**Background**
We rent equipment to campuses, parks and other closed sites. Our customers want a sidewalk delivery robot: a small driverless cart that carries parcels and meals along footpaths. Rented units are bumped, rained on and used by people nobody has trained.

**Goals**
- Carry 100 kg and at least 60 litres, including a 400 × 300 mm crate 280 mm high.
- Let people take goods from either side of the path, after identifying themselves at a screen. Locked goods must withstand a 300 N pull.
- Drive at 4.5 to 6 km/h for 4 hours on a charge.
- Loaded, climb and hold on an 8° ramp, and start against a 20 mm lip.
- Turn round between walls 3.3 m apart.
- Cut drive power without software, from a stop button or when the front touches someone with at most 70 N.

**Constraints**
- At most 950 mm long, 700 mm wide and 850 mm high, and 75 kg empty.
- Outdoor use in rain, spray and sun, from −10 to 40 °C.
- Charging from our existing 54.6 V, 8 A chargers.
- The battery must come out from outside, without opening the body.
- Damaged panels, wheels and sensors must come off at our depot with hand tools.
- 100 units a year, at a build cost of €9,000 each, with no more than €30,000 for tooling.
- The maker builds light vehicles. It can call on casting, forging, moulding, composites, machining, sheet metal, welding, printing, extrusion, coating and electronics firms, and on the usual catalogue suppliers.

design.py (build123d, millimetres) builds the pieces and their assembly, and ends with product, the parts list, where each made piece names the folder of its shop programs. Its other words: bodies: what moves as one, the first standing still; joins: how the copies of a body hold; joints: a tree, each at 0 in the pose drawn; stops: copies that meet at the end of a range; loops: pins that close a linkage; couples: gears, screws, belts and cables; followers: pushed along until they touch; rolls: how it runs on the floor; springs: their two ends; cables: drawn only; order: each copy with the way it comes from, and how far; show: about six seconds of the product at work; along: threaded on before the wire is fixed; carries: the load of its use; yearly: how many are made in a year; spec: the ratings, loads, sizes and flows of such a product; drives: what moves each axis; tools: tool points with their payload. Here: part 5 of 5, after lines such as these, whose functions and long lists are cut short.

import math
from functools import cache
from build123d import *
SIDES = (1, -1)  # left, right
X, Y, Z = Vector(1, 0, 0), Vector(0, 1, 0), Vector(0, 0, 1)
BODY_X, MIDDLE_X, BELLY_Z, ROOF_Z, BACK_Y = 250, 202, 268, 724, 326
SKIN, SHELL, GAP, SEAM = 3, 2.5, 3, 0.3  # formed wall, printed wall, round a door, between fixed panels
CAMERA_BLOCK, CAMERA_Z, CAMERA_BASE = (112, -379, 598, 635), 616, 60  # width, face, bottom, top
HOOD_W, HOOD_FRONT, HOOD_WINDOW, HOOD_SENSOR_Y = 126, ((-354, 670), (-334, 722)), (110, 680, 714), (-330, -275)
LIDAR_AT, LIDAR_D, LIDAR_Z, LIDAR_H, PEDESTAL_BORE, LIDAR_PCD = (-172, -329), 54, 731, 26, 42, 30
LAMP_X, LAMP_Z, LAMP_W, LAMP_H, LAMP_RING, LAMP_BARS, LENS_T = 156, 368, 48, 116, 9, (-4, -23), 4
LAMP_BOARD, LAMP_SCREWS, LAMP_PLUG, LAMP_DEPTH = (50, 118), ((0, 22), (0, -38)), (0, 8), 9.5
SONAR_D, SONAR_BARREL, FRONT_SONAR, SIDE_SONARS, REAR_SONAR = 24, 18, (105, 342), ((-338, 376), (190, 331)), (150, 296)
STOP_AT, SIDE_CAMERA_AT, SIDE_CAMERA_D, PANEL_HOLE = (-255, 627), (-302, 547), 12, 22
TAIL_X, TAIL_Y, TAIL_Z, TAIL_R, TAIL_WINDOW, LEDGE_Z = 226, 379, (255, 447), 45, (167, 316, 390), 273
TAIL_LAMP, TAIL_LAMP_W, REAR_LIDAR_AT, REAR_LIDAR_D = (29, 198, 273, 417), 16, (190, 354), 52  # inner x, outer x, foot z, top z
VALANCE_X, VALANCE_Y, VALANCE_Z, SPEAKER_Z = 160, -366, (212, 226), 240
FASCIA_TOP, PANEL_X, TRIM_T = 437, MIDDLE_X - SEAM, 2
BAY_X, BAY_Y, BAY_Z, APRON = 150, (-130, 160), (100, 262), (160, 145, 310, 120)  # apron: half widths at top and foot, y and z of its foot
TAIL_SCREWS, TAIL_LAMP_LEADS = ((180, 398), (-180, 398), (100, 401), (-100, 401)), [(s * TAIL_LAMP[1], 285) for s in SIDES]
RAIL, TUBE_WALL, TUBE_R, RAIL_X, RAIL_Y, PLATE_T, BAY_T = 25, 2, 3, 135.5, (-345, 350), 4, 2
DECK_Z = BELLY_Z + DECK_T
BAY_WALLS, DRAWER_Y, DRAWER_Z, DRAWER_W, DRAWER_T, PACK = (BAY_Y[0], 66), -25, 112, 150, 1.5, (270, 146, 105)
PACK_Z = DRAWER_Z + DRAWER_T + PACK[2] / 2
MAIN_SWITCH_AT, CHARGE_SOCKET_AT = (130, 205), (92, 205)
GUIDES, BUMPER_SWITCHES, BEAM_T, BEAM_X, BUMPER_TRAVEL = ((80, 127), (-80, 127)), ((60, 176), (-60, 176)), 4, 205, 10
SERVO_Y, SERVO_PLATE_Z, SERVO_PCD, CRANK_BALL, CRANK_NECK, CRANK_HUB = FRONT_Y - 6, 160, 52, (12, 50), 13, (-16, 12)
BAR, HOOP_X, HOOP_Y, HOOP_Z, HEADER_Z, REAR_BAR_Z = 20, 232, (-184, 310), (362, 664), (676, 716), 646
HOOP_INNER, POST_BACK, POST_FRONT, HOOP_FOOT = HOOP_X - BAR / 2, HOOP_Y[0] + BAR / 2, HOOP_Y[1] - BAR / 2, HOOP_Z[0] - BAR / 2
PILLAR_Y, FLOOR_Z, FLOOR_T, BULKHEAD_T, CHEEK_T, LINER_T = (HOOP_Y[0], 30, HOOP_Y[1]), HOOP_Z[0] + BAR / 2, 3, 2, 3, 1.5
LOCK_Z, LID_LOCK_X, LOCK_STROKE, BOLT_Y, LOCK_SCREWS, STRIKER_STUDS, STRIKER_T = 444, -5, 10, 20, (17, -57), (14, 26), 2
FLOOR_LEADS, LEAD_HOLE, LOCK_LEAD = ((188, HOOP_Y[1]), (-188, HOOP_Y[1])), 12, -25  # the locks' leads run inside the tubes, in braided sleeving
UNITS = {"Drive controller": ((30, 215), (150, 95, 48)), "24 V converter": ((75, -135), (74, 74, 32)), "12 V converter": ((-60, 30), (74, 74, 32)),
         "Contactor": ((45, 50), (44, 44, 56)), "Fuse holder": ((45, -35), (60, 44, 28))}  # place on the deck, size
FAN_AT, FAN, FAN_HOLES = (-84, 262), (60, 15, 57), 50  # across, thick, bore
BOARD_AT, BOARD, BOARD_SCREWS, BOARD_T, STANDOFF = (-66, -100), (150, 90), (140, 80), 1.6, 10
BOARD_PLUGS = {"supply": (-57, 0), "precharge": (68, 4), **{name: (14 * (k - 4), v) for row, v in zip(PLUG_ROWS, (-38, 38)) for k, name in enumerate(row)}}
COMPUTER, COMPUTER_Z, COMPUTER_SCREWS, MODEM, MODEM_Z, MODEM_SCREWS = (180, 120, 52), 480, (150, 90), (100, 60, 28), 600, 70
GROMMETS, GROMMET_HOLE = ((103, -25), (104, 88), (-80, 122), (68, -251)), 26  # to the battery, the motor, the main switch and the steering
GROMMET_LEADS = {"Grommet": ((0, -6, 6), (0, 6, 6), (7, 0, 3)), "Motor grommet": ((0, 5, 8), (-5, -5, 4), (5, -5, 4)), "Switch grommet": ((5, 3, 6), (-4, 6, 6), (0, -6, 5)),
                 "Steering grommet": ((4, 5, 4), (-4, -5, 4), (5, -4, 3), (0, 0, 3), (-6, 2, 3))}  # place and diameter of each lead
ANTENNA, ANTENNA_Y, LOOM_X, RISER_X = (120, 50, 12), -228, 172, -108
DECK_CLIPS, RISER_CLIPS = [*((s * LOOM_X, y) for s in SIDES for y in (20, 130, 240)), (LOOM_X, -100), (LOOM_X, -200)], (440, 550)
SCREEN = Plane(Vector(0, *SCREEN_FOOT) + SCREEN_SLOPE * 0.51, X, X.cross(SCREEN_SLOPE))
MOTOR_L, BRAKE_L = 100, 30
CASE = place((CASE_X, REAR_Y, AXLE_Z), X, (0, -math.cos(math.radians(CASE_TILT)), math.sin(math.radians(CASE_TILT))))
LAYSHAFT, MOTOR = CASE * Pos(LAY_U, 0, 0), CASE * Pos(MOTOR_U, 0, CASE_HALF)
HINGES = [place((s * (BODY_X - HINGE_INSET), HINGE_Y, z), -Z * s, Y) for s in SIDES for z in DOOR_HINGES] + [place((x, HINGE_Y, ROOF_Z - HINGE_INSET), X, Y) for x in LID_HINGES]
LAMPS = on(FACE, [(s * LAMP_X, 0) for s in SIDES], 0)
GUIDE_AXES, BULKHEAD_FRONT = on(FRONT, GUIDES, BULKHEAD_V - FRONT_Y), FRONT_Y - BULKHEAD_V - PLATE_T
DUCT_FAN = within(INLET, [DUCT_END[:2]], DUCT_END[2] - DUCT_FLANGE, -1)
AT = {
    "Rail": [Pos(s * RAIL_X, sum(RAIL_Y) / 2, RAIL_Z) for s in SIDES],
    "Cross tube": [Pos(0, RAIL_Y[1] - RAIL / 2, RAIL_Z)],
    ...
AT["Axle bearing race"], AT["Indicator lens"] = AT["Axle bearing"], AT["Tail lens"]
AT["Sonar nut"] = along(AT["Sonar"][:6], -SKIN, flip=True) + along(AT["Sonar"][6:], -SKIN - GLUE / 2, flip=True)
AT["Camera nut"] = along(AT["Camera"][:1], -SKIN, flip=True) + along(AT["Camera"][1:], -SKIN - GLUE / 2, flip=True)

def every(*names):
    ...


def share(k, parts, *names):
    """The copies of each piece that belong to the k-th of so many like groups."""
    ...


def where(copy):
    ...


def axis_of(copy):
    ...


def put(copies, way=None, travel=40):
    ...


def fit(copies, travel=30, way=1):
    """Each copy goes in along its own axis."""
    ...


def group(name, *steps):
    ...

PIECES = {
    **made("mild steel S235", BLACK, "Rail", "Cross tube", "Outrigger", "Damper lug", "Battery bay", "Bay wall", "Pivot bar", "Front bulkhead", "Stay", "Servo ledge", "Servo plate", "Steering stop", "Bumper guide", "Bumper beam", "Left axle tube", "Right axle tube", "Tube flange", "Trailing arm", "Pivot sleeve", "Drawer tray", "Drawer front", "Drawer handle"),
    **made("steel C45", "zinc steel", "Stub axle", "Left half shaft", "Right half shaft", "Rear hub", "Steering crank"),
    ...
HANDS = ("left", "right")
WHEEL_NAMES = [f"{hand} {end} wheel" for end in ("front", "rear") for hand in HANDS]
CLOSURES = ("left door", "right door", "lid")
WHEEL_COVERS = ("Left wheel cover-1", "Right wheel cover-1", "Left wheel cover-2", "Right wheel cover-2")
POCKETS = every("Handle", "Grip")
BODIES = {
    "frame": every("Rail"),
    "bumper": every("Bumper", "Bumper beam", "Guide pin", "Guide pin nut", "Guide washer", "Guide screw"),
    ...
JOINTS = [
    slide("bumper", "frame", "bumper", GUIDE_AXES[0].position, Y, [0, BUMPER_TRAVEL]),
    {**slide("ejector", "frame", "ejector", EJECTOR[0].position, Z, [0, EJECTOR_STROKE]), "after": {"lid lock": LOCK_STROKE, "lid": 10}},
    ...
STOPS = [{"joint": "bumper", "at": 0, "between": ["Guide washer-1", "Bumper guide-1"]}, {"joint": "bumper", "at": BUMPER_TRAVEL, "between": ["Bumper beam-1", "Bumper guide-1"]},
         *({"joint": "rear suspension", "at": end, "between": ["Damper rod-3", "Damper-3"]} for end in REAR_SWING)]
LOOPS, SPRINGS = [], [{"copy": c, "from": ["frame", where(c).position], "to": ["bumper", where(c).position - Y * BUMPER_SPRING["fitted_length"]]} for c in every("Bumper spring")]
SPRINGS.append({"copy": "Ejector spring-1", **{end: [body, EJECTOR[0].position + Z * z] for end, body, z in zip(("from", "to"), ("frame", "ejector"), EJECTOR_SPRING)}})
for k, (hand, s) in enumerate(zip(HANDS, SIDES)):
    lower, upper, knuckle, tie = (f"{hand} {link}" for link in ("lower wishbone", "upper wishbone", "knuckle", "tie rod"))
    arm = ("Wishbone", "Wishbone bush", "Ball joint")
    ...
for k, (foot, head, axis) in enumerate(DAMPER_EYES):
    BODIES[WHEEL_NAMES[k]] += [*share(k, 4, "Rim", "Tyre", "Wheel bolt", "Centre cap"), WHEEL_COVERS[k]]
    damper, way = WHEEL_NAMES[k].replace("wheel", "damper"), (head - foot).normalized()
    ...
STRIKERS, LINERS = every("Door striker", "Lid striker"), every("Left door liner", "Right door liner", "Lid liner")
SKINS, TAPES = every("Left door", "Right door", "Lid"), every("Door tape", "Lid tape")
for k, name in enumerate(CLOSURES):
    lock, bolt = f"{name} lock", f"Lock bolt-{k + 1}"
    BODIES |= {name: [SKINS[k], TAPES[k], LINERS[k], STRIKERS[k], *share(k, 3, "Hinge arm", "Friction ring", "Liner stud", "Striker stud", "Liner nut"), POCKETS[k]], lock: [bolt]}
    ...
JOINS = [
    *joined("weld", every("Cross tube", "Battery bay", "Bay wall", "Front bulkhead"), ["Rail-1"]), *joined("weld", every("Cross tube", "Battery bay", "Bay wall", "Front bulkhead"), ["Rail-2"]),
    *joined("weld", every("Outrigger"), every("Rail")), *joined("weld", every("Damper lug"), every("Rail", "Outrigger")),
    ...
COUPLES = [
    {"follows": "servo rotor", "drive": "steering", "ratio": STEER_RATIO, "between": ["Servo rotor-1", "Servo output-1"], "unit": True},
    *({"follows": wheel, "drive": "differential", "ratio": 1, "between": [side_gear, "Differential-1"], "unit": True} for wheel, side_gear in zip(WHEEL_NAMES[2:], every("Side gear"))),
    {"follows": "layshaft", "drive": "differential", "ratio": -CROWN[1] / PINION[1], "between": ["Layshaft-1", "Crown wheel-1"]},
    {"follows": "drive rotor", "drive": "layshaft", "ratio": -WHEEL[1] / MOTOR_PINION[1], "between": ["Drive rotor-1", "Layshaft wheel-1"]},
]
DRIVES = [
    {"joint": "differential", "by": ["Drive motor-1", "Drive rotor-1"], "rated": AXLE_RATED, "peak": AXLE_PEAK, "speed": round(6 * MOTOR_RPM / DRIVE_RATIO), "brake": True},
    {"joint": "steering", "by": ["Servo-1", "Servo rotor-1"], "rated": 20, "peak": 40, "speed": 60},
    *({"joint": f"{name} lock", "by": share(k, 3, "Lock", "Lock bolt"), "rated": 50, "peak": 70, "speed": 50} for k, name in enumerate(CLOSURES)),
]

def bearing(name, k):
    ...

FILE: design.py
def front_corner(k):
    """Damper, wishbones, knuckle, tie rod and hub of one side."""
    out, one, two = X * SIDES[k], k + 1, (2 * k + 1, 2 * k + 2)
    steps = put(share(k, 4, "Damper", "Damper rod", "Damper spring"), out, 60) + fit([f"Damper pin-{one}"], 38) + fit([f"Damper nut-{one}"], 15)
    for n in two:
        steps += group(f"wishbone {n}", put(f"Wishbone-{n}"), fit(share(n - 1, 4, "Wishbone bush"), 15), put([f"Ball joint-{n}", f"Joint ball-{n}"], -axis_of(f"Wishbone-{n}"), 20))
        steps += put(f"@wishbone {n}", out, 140) + fit([f"Wishbone pin-{n}"], 140) + fit([f"Wishbone nut-{n}"], 15)
    steps += put(share(k, 2, "Damper spacer"), -Z, 25) + fit([f"Damper foot pin-{one}"], 75) + fit([f"Damper foot nut-{one}"], 15)
    steps += group(f"front hub {one}", put(f"Front hub-{one}"), put(bearing("Hub bearing", two[0]), -out, 20), put(f"Hub spacer-{one}", out, 40), put(bearing("Hub bearing", two[1]), out, 20))
    steps += group(f"knuckle {one}", put(f"Knuckle-{one}"), put(f"Stub axle-{one}", out, 40))
    steps += fit(share(k, 2, "Kingpin spacer"), 15, -1) + put(f"@knuckle {one}", out, 60) + fit(share(k, 2, "Kingpin collar"), 15) + fit([f"Kingpin-{one}"], 120) + fit([f"Kingpin nut-{one}"], 15)
    return steps + tie_rod(k) + put(f"@front hub {one}", out, 50) + fit(share(k, 2, "Stub washer", "Stub bolt"), 20)


def tie_rod(k):
    steps = []
    for n in (2 * k + 1, 2 * k + 2):
        way = Plane(where(f"Tie rod end-{n}")).x_dir
        steps += group(f"rod end {n}", put([f"Tie rod end-{n}", f"Tie rod ball-{n}"]), put(f"Toe nut-{n}", -way, 20)) + put(f"@rod end {n}", way, 20)
    return group(f"tie rod {k + 1}", put(f"Tie rod-{k + 1}"), steps) + [{"put": [f"@tie rod {k + 1}"], "path": [-Y * 16, X * SIDES[k] * 220]}] + fit(share(k, 2, "Tie rod screw"), 22)


def axle_half(k):
    out, hand, one = X * SIDES[k], HANDS[k].title(), k + 1
    weldment = put(f"{hand} axle tube-1") + put(f"Tube flange-{one}", -out, 15) + put(f"Trailing arm-{2 * k + 1}", out, 90) + put(f"Trailing arm-{2 * k + 2}", out, 70) + put(f"Pivot sleeve-{one}", out, 40)
    return (group(f"half shaft {one}", put(f"{hand} half shaft-1"), put(bearing("Axle bearing", 2 * k + 1), -out, 60), put(f"Shaft circlip-{one}", -out, 45))
            + group(f"axle half {one}", weldment, fit(share(k, 2, "Pivot bush"), 15), put(f"@half shaft {one}", -out, 330), put(bearing("Axle bearing", 2 * k + 2), out, 55), fit([f"Axle seal-{one}"], 40),
                    put(f"Hub key-{one}", Y * SIDES[k], 10), fit(share(k, 2, "Rear hub", "Hub washer", "Hub bolt"), 40))
            + fit([f"Flange dowel-{one}"], 10) + put(f"@axle half {one}", out, 60) + fit(share(k, 2, "Flange screw"), 20))


def gooseneck(k):
    arm, inward = f"hinge arm {k + 1}", -Plane(HINGES[k]).y_dir
    return group(arm, put(f"Hinge arm-{k + 1}"), fit([f"Friction ring-{k + 1}"], 15)) + put(f"@{arm}", inward, 70) + fit([f"Hinge pin-{k + 1}"], 45)


def closure(k):
    """A door or the lid is hung with its bolt drawn back. The doors' nuts come through the roof, the lid's through the open back."""
    inward, bolt = (-X, X, -Z)[k], f"Lock bolt-{k + 1}"
    reach = [inward * 40, Z * 350] if k < 2 else [inward * 150, Y * 500]
    return (group(f"liner {k + 1}", put(LINERS[k]), fit(share(k, 3, "Liner stud", "Striker stud"), 25, -1), put(STRIKERS[k], inward, 20), fit(share(k, 3, "Liner nut")[4:], 20))
            + group(CLOSURES[k], put(SKINS[k]), put(TAPES[k], inward, 60), put(f"@liner {k + 1}", inward, 60), put(POCKETS[k], -axis_of(POCKETS[k]), (30, 30, 15)[k]))
            + [{**put(f"@{CLOSURES[k]}", -inward, 100)[0], "aside": {bolt: -axis_of(bolt) * LOCK_STROKE}}, {"put": share(k, 3, "Liner nut")[:4], "path": reach}])


def side_panel_steps(k):
    out, hand = X * SIDES[k], HANDS[k].title()
    bosses = [step for n in range(4 * k + 1, 4 * k + 5) for step in group(f"boss {n}", put(f"Panel boss-{n}"), fit([f"Panel insert-{n}"], 12)) + put(f"@boss {n}", -out, 50)]
    fittings = fit(["Stop ring-1", "Stop button-1", "Camera-1"], 45) + fit(["Panel nut-3", "Camera nut-1"], 40) if k == 0 else []
    return group(f"{HANDS[k]} side", put(f"{hand} side panel-1"), put(f"{hand} fin-1", out), fit(share(k, 4, "Sonar", "Sonar nut")), fittings, bosses) + put(f"@{HANDS[k]} side", out, 80) + fit(share(k, 2, "Panel screw"), 35)


TOWARD_MOTOR = Plane(CASE).x_dir
ORDER = [
    *put("Battery bay-1"), *fit(every("Drawer nut"), 10), *put(every("Bay wall"), Z, 170), *put("Pivot bar-1", X, 340), *put(every("Rail"), Z), *put("Cross tube-1", Z), *put(every("Outrigger"), Z),
    *put(every("Damper lug")[:4], -Z), *put(every("Damper lug")[4:], -Y), *put(every("Stay"), -Y), *put("Front bulkhead-2", -Y, 170), *put("Front bulkhead-1", -Y, 50), *put(every("Servo ledge"), Z, 110),
    *put(every("Bumper guide"), -Y, 60), *fit(every("Bumper switch", "Bumper switch nut"), 55),
    *fit(every("Ball bush")[::2] + every("Bush spacer") + every("Ball bush")[1::2] + every("Spring washer", "Guide pin"), 120), *fit(every("Guide washer", "Guide screw"), 15),
    *group("servo", put("Servo plate-1"), put(every("Steering stop"), -Z, 20), put(every("Servo", "Servo rotor", "Servo output"), Z, 50), fit(every("Servo screw"), 15), put("Crank key-1", X, 8),
           put("Steering crank-1", -Z, 80), fit(every("Crank washer", "Crank screw"), 15)), *put("@servo", -Z, 190), *fit(every("Ledge screw"), 15),
    *front_corner(0), *front_corner(1),
    *fit(every("Bumper spring"), 50), *group("bumper", put("Bumper beam-1"), fit(every("Guide pin nut"), 15), put("Bumper-1", -Y)), *put("@bumper", -Y),  # each pin is turned into its nut by the screw in its tail
    *group("differential", put(every("Differential", "Side gear")), put("Crown wheel-1", X, 60), fit(every("Crown screw")), put(bearing("Carrier bearing", 1), X, 15), put(bearing("Carrier bearing", 2), -X, 15)),
    *group("layshaft", put("Layshaft-1"), put("Layshaft key-1", TOWARD_MOTOR, 10), fit(every("Layshaft wheel", "Layshaft shim")), put(bearing("Layshaft bearing", 1), X, 15), put(bearing("Layshaft bearing", 2), -X, 15)),
    *group("gears", put("@differential"), put("@layshaft", TOWARD_MOTOR, 60)),
    *group("rear axle", put("Gear case-1"), put(every("Case dowel"), -X, 15), put("@gears", -X, 60), fit(every("Carrier wave washer", "Layshaft wave washer"), 10),
           put("Gear case cover-1", -X, 60), fit(every("Case screw"), 65), fit(every("Level plug", "Breather"), 15),
           put(every("Drive motor", "Drive rotor", "Motor brake", "Motor encoder"), X, 40), fit(every("Motor screw"), 25), axle_half(0), axle_half(1)),
    *put("@rear axle", Y, 300), *put(every("Swing shim"), -Z, 25), *fit(every("Swing pin"), 70),
    *({"put": share(k, 4, "Damper", "Damper rod", "Damper spring"), "path": [(0, -32, 4), Z * 170]} for k in (2, 3)), *fit(every("Damper pin")[2:], 38), *fit(every("Damper nut")[2:], 13),
    *({"put": [runner], "path": [-Y * s * 30 + Z * 15, -X * 300]} for runner, s in zip(every("Drawer runner"), SIDES)), *put("Drawer gasket-1", -X, 10),
    *fit(every("Runner screw"), 15), *put(every("Battery socket", "Battery contact"), -X), *fit(every("Socket screw"), 12), *fit(every("Main switch", "Charge socket"), 45), *fit(every("Panel nut")[:2], 40),
    *group("deck", put("Deck-1"), fit(every("Board standoff"), 15, -1), fit(every("Deck nut", *GROMMET_LEADS), 10), put([*every(*UNITS), "Fan-1", *every("Loom clip")[:len(DECK_CLIPS)]], Z),
           fit(every("Unit screw", "Fan screw"), 22), put("Fan cowl-1", -Z),
           put("Control board-1", Z), fit(every("Board screw"), 10)),
    *put("@deck", Z), *fit(every("Deck screw"), 15), *put(every("Pillar"), Z), *fit(every("Pillar foot screw"), 45),
    *group("valance", put("Valance-1"), fit(["Speaker-1"])), *put("@valance", -Y, 260), *fit(every("Valance screw"), 10), *put("Apron-1", Y), *fit(every("Apron screw"), 15),
    *group("skeleton", put(every("Bottom bar")), put(every("Front post"), -Y), put(every("Rear post"), Y), put(every("Floor bar"), -Z), put(every("Top bar"), Z), put("Lock bar-1", Y), put("Header-1", Z), put(every("Cheek"), -Y),
           put(every("Hinge block"), -Y), fit(every("Cheek nut", "Floor nut", "Floor grommet"), 12)),
    *put("@skeleton", Z, 60), *fit(every("Pillar head screw"), 40),
    *(step for k in range(6) for step in gooseneck(k)),
    *group("bulkhead", put("Bulkhead-1"), put(every("Computer", "Modem") + every("Loom clip")[len(DECK_CLIPS):], -Y), fit(every("Computer screw"), 12)), {"put": ["@bulkhead"], "path": [Y * 190, Z * 400]}, *fit(every("Bulkhead screw"), 15),
    *group("fascia", put("Fascia-1"), put(every("Fascia web"), (0, 1, 1)), fit(every("Lamp housing", "Air inlet"), 15, -1), fit(every("Lamp lens"), 10), fit(share(2, 4, "Sonar", "Sonar nut")), fit(every("Lamp board"), 15, -1), fit(every("Lamp screw"), 10),
           fit(["Fan-2", *every("Duct screw")])),
    *group("camera", put("Camera block-1"), put("Stereo camera-1", Y), fit(every("Camera screw"), 15)),
    *group("bezel", put("Bezel-1"), put("Bezel web-1", X), put("Bezel web-2", -X), put("@camera", -Y), fit(every("Screen rail", "Screen gasket", "Screen"), 30, -1), fit(every("Screen screw"), 10)),
    *group("hood", put("Hood-1"), put("Hood pane-1", -Y), put("Hood sensor-1", Y, 60), fit(every("Hood screw"), 10)), *group("lidar", put("Lidar pedestal-1"), fit(every("Roof lidar", "Lidar screw"), 70)),
    *group("cowl", put("Cowl-1"), put(every("Cowl web", "Antenna"), -Z), put("@hood", Z, 60), put("@lidar", Z)),
    *put("Header gasket-1", Z), *put("@fascia", -Y, 220), *put("@bezel", -Y, 150), *put("@cowl", Z, 80), *fit(every("Web screw"), 12),
    *side_panel_steps(0), *side_panel_steps(1),
    {"put": ["Rear floor-1"], "path": [-Y * 15, X * 500]}, *put("Front floor-1", X, 500), *fit(every("Floor screw"), 15), {"put": ["Cargo tray-1"], "path": [Z * 5, X * 500]},
    *(step for k in range(3) for step in put(share(k, 3, "Lock", "Lock bolt", "Lock spring"), -Y)), *put(every("Ejector", "Ejector pin", "Ejector spring"), -Y), *fit(every("Lock screw", "Ejector screw"), 15),
    *(step for k, hand in enumerate(HANDS) for step in group(f"{hand} sill", put(f"{hand.title()} sill-1"), put(share(k, 2, "Sill tab"), -X * SIDES[k])) + put(f"@{hand} sill", X * SIDES[k], 90)),
    *fit(every("Sill screw"), 10),
    *put("Door gasket-1", X), *put("Door gasket-2", -X), *put(every("Lid gasket"), Z),
    *closure(0), *closure(1), *closure(2),
    *group("tail", put("Tail-1"), put(every("Tail light", "Tail post"), -Y, 60), put(every("Tail lens", "Indicator lens"), Y), fit([*share(3, 4, "Sonar", "Sonar nut"), "Camera-2", "Camera nut-2", "Lidar foot-1", "Rear lidar-1"]), fit(["Lidar nut-1"], 20),
           put("Rear panel-1", -Y), put("Grip gasket-1", -Y), put(every("Rear seal", "Panel tape"), -Y), fit(every("Tail screw"), 15)), *put("@tail", Y, 60),
    *group("drawer", put("Drawer tray-1"), put("Drawer front-1", -X), put("Drawer handle-1", -X), put("Battery-1", Z, 60), fit(every("Battery screw"), 15)),
    *put("@drawer", -X, 300), *fit(every("Drawer stop"), 40), *fit(every("Drawer screw"), 12),
    *(step for k, cover in enumerate(WHEEL_COVERS) for step in put(share(k, 4, "Rim", "Tyre"), axis_of(cover), 60) + fit(share(k, 4, "Wheel bolt"), 25) + fit([cover, f"Centre cap-{k + 1}"], 20)),
]


def lead(d, start, *steps, finish="black rubber", swings=0):
    """A cable from start by straight runs, bent at 3.3 diameters. A step is a point, or the coordinates that change; the last points that swing lie on the rear axle."""
    points = [Vector(start)]
    for step in steps:
        points.append(Vector(*(step.get(name, old) for name, old in zip("xyz", points[-1]))) if isinstance(step, dict) else Vector(step))
    ways, through = [(b - a).normalized() for a, b in zip(points, points[1:])], []
    for k, p in enumerate(points):
        before, after = ways[max(k - 1, 0)], ways[min(k, len(ways) - 1)]
        body, reach = "rear axle" if k >= len(points) - swings else "frame", 3.3 * d * math.tan(math.radians(before.get_angle(after)) / 2)
        through += [[body, p - before * reach, before], [body, p + after * reach, after]] if reach > 0.01 else [[body, p, before]]
    return {"d": d, "finish": finish, "through": through}


def to(**coordinates):
    return coordinates


def into(frame, u, v, height, way, run):
    """The last two points of a cable that meets a face of a placed part, coming from along its own direction way."""
    return [(frame * Pos(Vector(u, v, height) + way * back)).position for back in (run, 0)]


def socket(name, u, run=22):
    return into(AT[name][0], u, -UNITS[name][1][1] / 2 - 5, 13, -Y, run)


def port(number, run=18):
    return into(AT["Computer"][0], 10 * number, -COMPUTER[1] / 2 - 5, 13, -Y, run)


def plug(name, height):
    return into(AT["Control board"][0], *BOARD_PLUGS[name], BOARD_T, Z, height - BELLY_Z - STANDOFF - BOARD_T)[::-1]


def sonar(number, u=0):
    return into(AT["Sonar"][number - 1], u, 0, -18, -Z, 14)


def terminal(u, v, height):
    """From the top of the fuse block up to a height."""
    (x, y), (_, _, high) = UNITS["Fuse holder"]
    return [(x + u, y + v, z) for z in (DECK_Z + high, height)]


def grommet_at(number, lead, z):
    u, v, _ = list(GROMMET_LEADS.values())[number][lead]
    return (GROMMETS[number][0] + u, GROMMETS[number][1] + v, z)


def loom(side, slot):
    """Down into one of the five places in the deck's clips."""
    return [to(x=side * (LOOM_X + 3.5 * slot)), to(z=LOOM_Z)]


def up_post(side, lane):
    """From the deck's clips through the rear floor bar into a rear post, in the outer (1) or inner (-1) lane."""
    x, y = FLOOR_LEADS[0]
    return [to(y=y - 39 + 6 * lane), to(z=328 - 6 * lane), to(x=side * x, y=y + 2 * lane), to(z=HOOP_Z[0]), to(x=side * (HOOP_X + 2 * lane))]


def down_bulkhead(slot, number):
    """Through the bulkhead's clips, and up into a port of the computer."""
    return [to(x=RISER_X - 6 * slot), to(y=POST_BACK - 13), to(z=PORT_Z - 12 - 6 * slot), *port(number, 30 + 6 * slot)]


RED, ORANGE, TRUNK_Z, LOOM_Z, PORT_Z = "#b3261e plastic", "#e06a10 plastic", 335, DECK_Z + 7, COMPUTER_Z - COMPUTER[1] / 2 - 23
PACK_TOP = [(BAY_X - 16, DRAWER_Y + v, PACK_Z + 13) for v in (-6, 6)]
SWITCH_BACK = [(40 - BAY_X, MAIN_SWITCH_AT[0] + v, MAIN_SWITCH_AT[1]) for v in (-5, 5)]

# Rails
#   48 V 30 A: pack (20 Ah, protection and thermistor inside) > 40 A fuse > main switch > contactor > drive controller (30 A peak), and back by the fuse block's minus bus; single cores of 6 mm2
#   48 V 5 A: behind the contactor > 5 A fuse > steering servo (4 A peak). This and all below are two-core or multicore leads with their own return
#   48 V 1 A: behind the main switch > 2 A fuse > precharge relay and 56 ohm on the control board > the contactor's load side. The board reads that side: it closes
#     the contactor only within 4 V of the pack (40 A at most), and a side that stays live after a stop reports a welded contact
#   48 V 10 A: behind the main switch and ahead of the contactor > 10 A fuse > both converters
#   54.6 V 8 A: charge socket > 10 A fuse > pack, whose protection board ends the charge
#   24 V 5 A: converter > computer, with its speaker and stereo camera
#   12 V 10 A: converter > both fans (0.3 A); > the computer's sensor input (2.8 A), fused on to screen, three lidars, two cameras and modem in their leads' power cores;
#     > 7 A fuse on the control board > locks (1.5 A each, one at a time), brake (0.9 A), lamps, sonars and stop loop
# Drivers and inputs
#   drive motor, its Hall sensors and encoder: drive controller, by two leads with slack for the axle's swing
#   brake: MOSFET output of the control board, fed through the stop relay
#   steering servo and its encoder: driver inside; 48 V from the contactor, CAN from the control board
#   three lock motors with their sensors, two headlamps, two tail lamps: MOSFET outputs and inputs of the control board
#   eight sonars: two serial chains from the control board, with a sealed plug on the back of each
#   stop button and both bumper switches: in series with the coils of contactor and stop relay. Any of them cuts the 48 V, the drive controller's enable wire and the brake's feed,
#     with no software between; the bumper's switches open after 4 of its 10, at 57 N
#   back-off relay: bridges the bumper's switches, never the stop button, and with its other pole holds the drive controller's reverse-only input
#   antenna under the plastic cowl: two coaxial leads to the modem
#   with the power dead, a Bowden cable that ends in the locked battery bay draws the left door's bolt, so the fuses can be reached
# Plugs at the control board: one series and pin count for each kind of lead, so that none fits a socket with another pin-out
#   JST VH 2: supply. JST XH 2, 3, 4: lamps, sonars, locks. JST PH 2, 3, 4, 5: stop button, CAN, bumper switches, drive stop. Micro-Fit 2, 3, 2 x 2: contactor, brake, precharge
# Air: inlet > duct fan > computer's fins > under the cargo floor, past converters and drive controller > deck fan
CABLES = [
    lead(6, PACK_TOP[0], to(z=222), grommet_at(0, 0, 240), to(z=325), to(y=-84), *socket("Fuse holder", 10), finish=RED),
    lead(6, *socket("Fuse holder", -10)[::-1], to(z=342), to(y=110), grommet_at(2, 0, 342), to(z=MAIN_SWITCH_AT[1]), SWITCH_BACK[0], finish=RED),
    lead(6, SWITCH_BACK[1], to(x=-84), grommet_at(2, 1, 255), to(z=325), to(y=170), to(x=5), to(y=1), *socket("Contactor", -10), finish=RED),
    lead(6, *socket("Contactor", 10)[::-1], to(x=120), to(y=108), to(x=60, y=118), *socket("Drive controller", 30), finish=RED),
    lead(6, PACK_TOP[1], to(z=222), grommet_at(0, 1, 240), to(z=TRUNK_Z), *terminal(8, 10, TRUNK_Z)[::-1]),
    lead(6, *terminal(-8, 10, TRUNK_Z), to(y=100), to(x=50, y=140), *socket("Drive controller", 20)),
    lead(5, (25 - BAY_X, *CHARGE_SOCKET_AT), to(x=-80), grommet_at(2, 2, 250), to(z=331), to(x=-12, y=80), to(y=-45), *terminal(-8, -10, 331)[::-1]),
    lead(5, *socket("Contactor", 0, 18)[::-1], to(z=319), *terminal(-22, 10, 319)[::-1]),
    lead(3, *plug("precharge", 310), to(x=20, y=-80), *terminal(-15, -18, 310)[::-1]),
    lead(4, *terminal(22, -10, 315), to(x=63, y=-199), *socket("24 V converter", -12)),
    lead(4, *terminal(-22, -10, 315), to(x=-48, y=-34), *socket("12 V converter", 12)),
    lead(3, *socket("12 V converter", 0, 14)[::-1], to(z=309), to(x=-102, y=80), to(y=205), to(z=DECK_Z + 8), to(y=FAN_AT[1] - FAN[0] / 2)),
    lead(3, *socket("12 V converter", 6, 30)[::-1], to(z=326), to(x=-45, y=-205), to(x=95, y=-255), to(z=DUCT_FAN[0].position.Z), *into(DUCT_FAN[0], FAN[0] / 2, 0, FAN[1] / 2, X, 12)[1:]),
    lead(4, *socket("12 V converter", -12)[::-1], to(z=318), to(x=-152), to(y=BOARD_AT[1]), *plug("supply", 318)[::-1]),
    lead(4, *socket("12 V converter", -19, 30)[::-1], to(z=334), to(x=-60, y=-65), to(y=-235), to(x=0), to(z=PORT_Z), *port(0)),
    lead(4, *socket("24 V converter", 12, 35)[::-1], to(z=345), to(x=30, y=-235, z=355), to(z=PORT_Z), *port(3)),
    lead(4, *terminal(8, -10, TRUNK_Z - 10), grommet_at(3, 0, TRUNK_Z - 10), to(z=242), (38, SERVO_Y + 5, 242)),

    lead(8, *socket("Drive controller", 40, 28)[::-1], to(z=340), grommet_at(1, 0, 340), to(z=215), *into(MOTOR, 13, -43, 76, X, 25), finish=ORANGE, swings=2),
    lead(4, *plug("brake", 298), to(y=-5), to(x=5, y=83), grommet_at(1, 1, 298), to(z=235), to(x=112, y=78, z=205), *into(MOTOR, 38, 0, MOTOR_L + 20, X, 18), swings=2),
    lead(4, *socket("Drive controller", 0, 48)[::-1], to(z=326), grommet_at(1, 2, 326), to(z=240), to(x=135, y=85, z=222), *into(MOTOR, 20, 0, MOTOR_L + BRAKE_L + 6, X, 36), swings=2),

    lead(4, *plug("drive", 309), to(x=-5, y=-20), to(y=110), *socket("Drive controller", -35, 18)),
    lead(3, *plug("drive stop", 299), to(x=-17, y=-110), to(y=130), *socket("Drive controller", -42, 14)),
    lead(3, *plug("contactor", 304), to(x=-60, y=-48), to(x=0, y=-20), *into(AT["Contactor"][0], -UNITS["Contactor"][1][0] / 2, 0, 33, -X, 23)),
    lead(4, *plug("servo", 312), to(y=-225), grommet_at(3, 1, 312), to(z=242), (38, SERVO_Y - 5, 242)),
    lead(4, *plug("computer", 320), to(y=-215), to(x=20, z=PORT_Z), *port(2)),
    lead(4, *plug("stop button", 330), to(y=-166), to(x=110), to(x=160, y=STOP_AT[0]), to(z=STOP_AT[1]), to(x=BODY_X - 40)),
    *(lead(3, *plug(f"{hand} bumper", 300 + 2 * s), to(y=-280 - 3 * s), to(x=grommet_at(3, number, 0)[0]), grommet_at(3, number, 300 + 2 * s), to(z=214), *way, to(x=x, y=BULKHEAD_FRONT + 24), to(z=z), to(y=BULKHEAD_FRONT + 10))
      for hand, s, number, way, (x, z) in zip(HANDS, SIDES, (2, 3), ([], [to(x=45, y=-292, z=208), to(x=-35)]), BUMPER_SWITCHES)),
    *(lead(4, *plug(f"{hand} headlamp", 340), to(y=-300), to(x=s * LAMP_X, y=-360), *into(lamp, *LAMP_PLUG, -LAMP_DEPTH - BOARD_T, -Z, 30)) for hand, s, lamp in zip(HANDS, SIDES, LAMPS)),
    *(lead(3, *plug(f"{hand} tail lamp", 349), to(y=-22), *loom(s, -2), to(y=290), to(x=x, y=335, z=z), to(y=TAIL_Y - SKIN - 2)) for hand, s, (x, z) in zip(HANDS, SIDES, TAIL_LAMP_LEADS)),
    *(lead(3, *plug(f"{hand} door lock", 349), to(y=-38), *loom(s, -1), *up_post(s, 1), to(y=HOOP_Y[1], z=LOCK_Z + LOCK_LEAD), to(y=POST_FRONT)) for hand, s in zip(HANDS, SIDES)),
    lead(3, (RAIL_X, GROMMETS[0][1], BELLY_Z - RAIL), to(z=229), grommet_at(0, 2, 229), to(z=300), to(x=135, y=-12), *loom(1, 0), *up_post(1, -1), to(y=HOOP_Y[1] + 1, z=LOCK_Z + LOCK_LEAD), to(y=POST_FRONT), finish=RED),
    lead(3, *plug("lid lock", 340), to(y=-12), *loom(-1, 0), *up_post(-1, -1), to(y=HOOP_Y[1], z=REAR_BAR_Z), to(x=LID_LOCK_X + LOCK_LEAD), to(y=POST_FRONT)),

    lead(3, *plug("front sonars", 315), to(y=-220), to(x=-218, y=-300), *sonar(3, 4)),
    lead(3, *sonar(3, -4)[::-1], to(z=315), to(x=-150), *sonar(6, -4)),
    lead(3, *sonar(6, 4)[::-1], to(z=300), to(x=FRONT_SONAR[0] - 4), *sonar(5, -4)),
    lead(3, *sonar(5, 4)[::-1], to(x=150, y=-342, z=315), to(x=218), *sonar(1, -4)),
    lead(3, *plug("rear sonars", 330), to(y=-2), *loom(-1, 1), to(y=170), to(x=-195, z=305), *sonar(4, -4)),
    lead(3, *sonar(4, 4)[::-1], to(x=-154, y=260, z=300), *sonar(8, -4)),
    lead(3, *sonar(8, 4)[::-1], *sonar(7, -4)),
    lead(3, *sonar(7, 4)[::-1], to(y=260, z=300), *sonar(2, 4)),

    lead(5, *into(SCREEN.location, -30, 0, -14, -Z, 50)[::-1], to(y=-250), to(z=PORT_Z), *port(-3)),

    lead(5, (*LIDAR_AT, LIDAR_Z - 3), to(z=638), to(y=-280), *down_bulkhead(-1, -4)),
    lead(5, (-20, HOOD_SENSOR_Y[1], 697), to(y=-255), to(z=620), *down_bulkhead(0, -2)),
    lead(4, (-10, CAMERA_BLOCK[1] + SHELL + 22, CAMERA_Z), to(y=-300), to(z=588), *down_bulkhead(1, -1)),
    lead(4, *into(AT["Modem"][0], 10, -MODEM[1] / 2 - 5, 13, -Y, 15)[::-1], to(y=-237), to(z=PORT_Z), *port(1)),
    *(lead(3, (s * 30, ANTENNA_Y, ROOF_Z - SKIN - ANTENNA[2]), to(z=655), *into(AT["Modem"][0], s * 30, MODEM[1] / 2, 10, Y, 25)) for s in SIDES),
    lead(3, (0, VALANCE_Y + TRIM_T + 17, SPEAKER_Z), to(y=-325), to(x=48, z=228), grommet_at(3, 4, 228), to(z=320), to(x=-50, z=PORT_Z - 14), to(y=-215, z=PORT_Z), *port(-5)),
    lead(3, (BODY_X - 22, *SIDE_CAMERA_AT), to(x=212), to(y=-245), to(x=110), to(z=PORT_Z + 8), to(x=50, z=PORT_Z), *port(5)),
    lead(3, (0, TAIL_Y - 22, TAIL_LAMP[3]), to(y=340), to(x=198), to(z=305), to(x=LOOM_X + 7, y=290, z=LOOM_Z), to(y=-235), to(z=330), to(x=40, z=PORT_Z), *port(4)),
    lead(3, (*REAR_LIDAR_AT, TAIL_Z[1] - 17), to(z=315), to(x=LOOM_X + 3.5, y=305, z=300), to(y=280, z=LOOM_Z), to(y=-225), to(z=350), to(x=35, z=PORT_Z - 10), to(y=-205, z=PORT_Z - 10), *port(3.5, 28)),
]

product = {
    "name": "DR-2 sidewalk delivery robot",
    "yearly": 100,
    "pieces": PIECES,
    "bodies": BODIES,
    "joins": JOINS,
    "joints": JOINTS,
    "stops": STOPS,
    "loops": LOOPS,
    "couples": COUPLES,
    "springs": SPRINGS,
    "followers": [{"joint": "ejector", "between": ["Ejector pin-1", "Lid liner-1"], "toward": 1}],
    "drives": DRIVES,
    "rolls": {"along": -Y, "wheels": [[name, f"Tyre-{k + 1}"] for k, name in enumerate(WHEEL_NAMES)], "driven_by": "left rear wheel"},
    "cables": CABLES,
    "order": ORDER,
    "carries": [{"on": ["Front floor-1", "Rear floor-1"], "newtons": 981}],
    "tools": [{"on": "Rear floor-1", "at": (0, sum(HOOP_Y) / 2, FLOOR_Z + FLOOR_T), "payload_kg": 100}],
    "show": [
        {"light": True, "move": {"differential": 240, "steering": 20}, "seconds": 1.2},
        {"move": {"differential": 480, "steering": -20, "left front suspension": 6, "right front suspension": 6, "rear suspension": 5}, "seconds": 1.3},
        {"move": {"differential": 630, "steering": 0, "left front suspension": 0, "right front suspension": 0, "rear suspension": 0}, "seconds": 0.9},
        {"move": {f"{name} lock": LOCK_STROKE for name in CLOSURES}, "seconds": 0.3},
        {"move": {"left door": 95, "right door": 95, "lid": 95}, "seconds": 1.4},
        {"move": {name: 0 for name in CLOSURES}, "seconds": 1.2},
        {"move": {f"{name} lock": 0 for name in CLOSURES}, "seconds": 0.2},
    ],
    "spec": {"grams": 60000, "size": [597, 838, 757], "volts": 48, "watts": 700, "run_hours": 4},
}
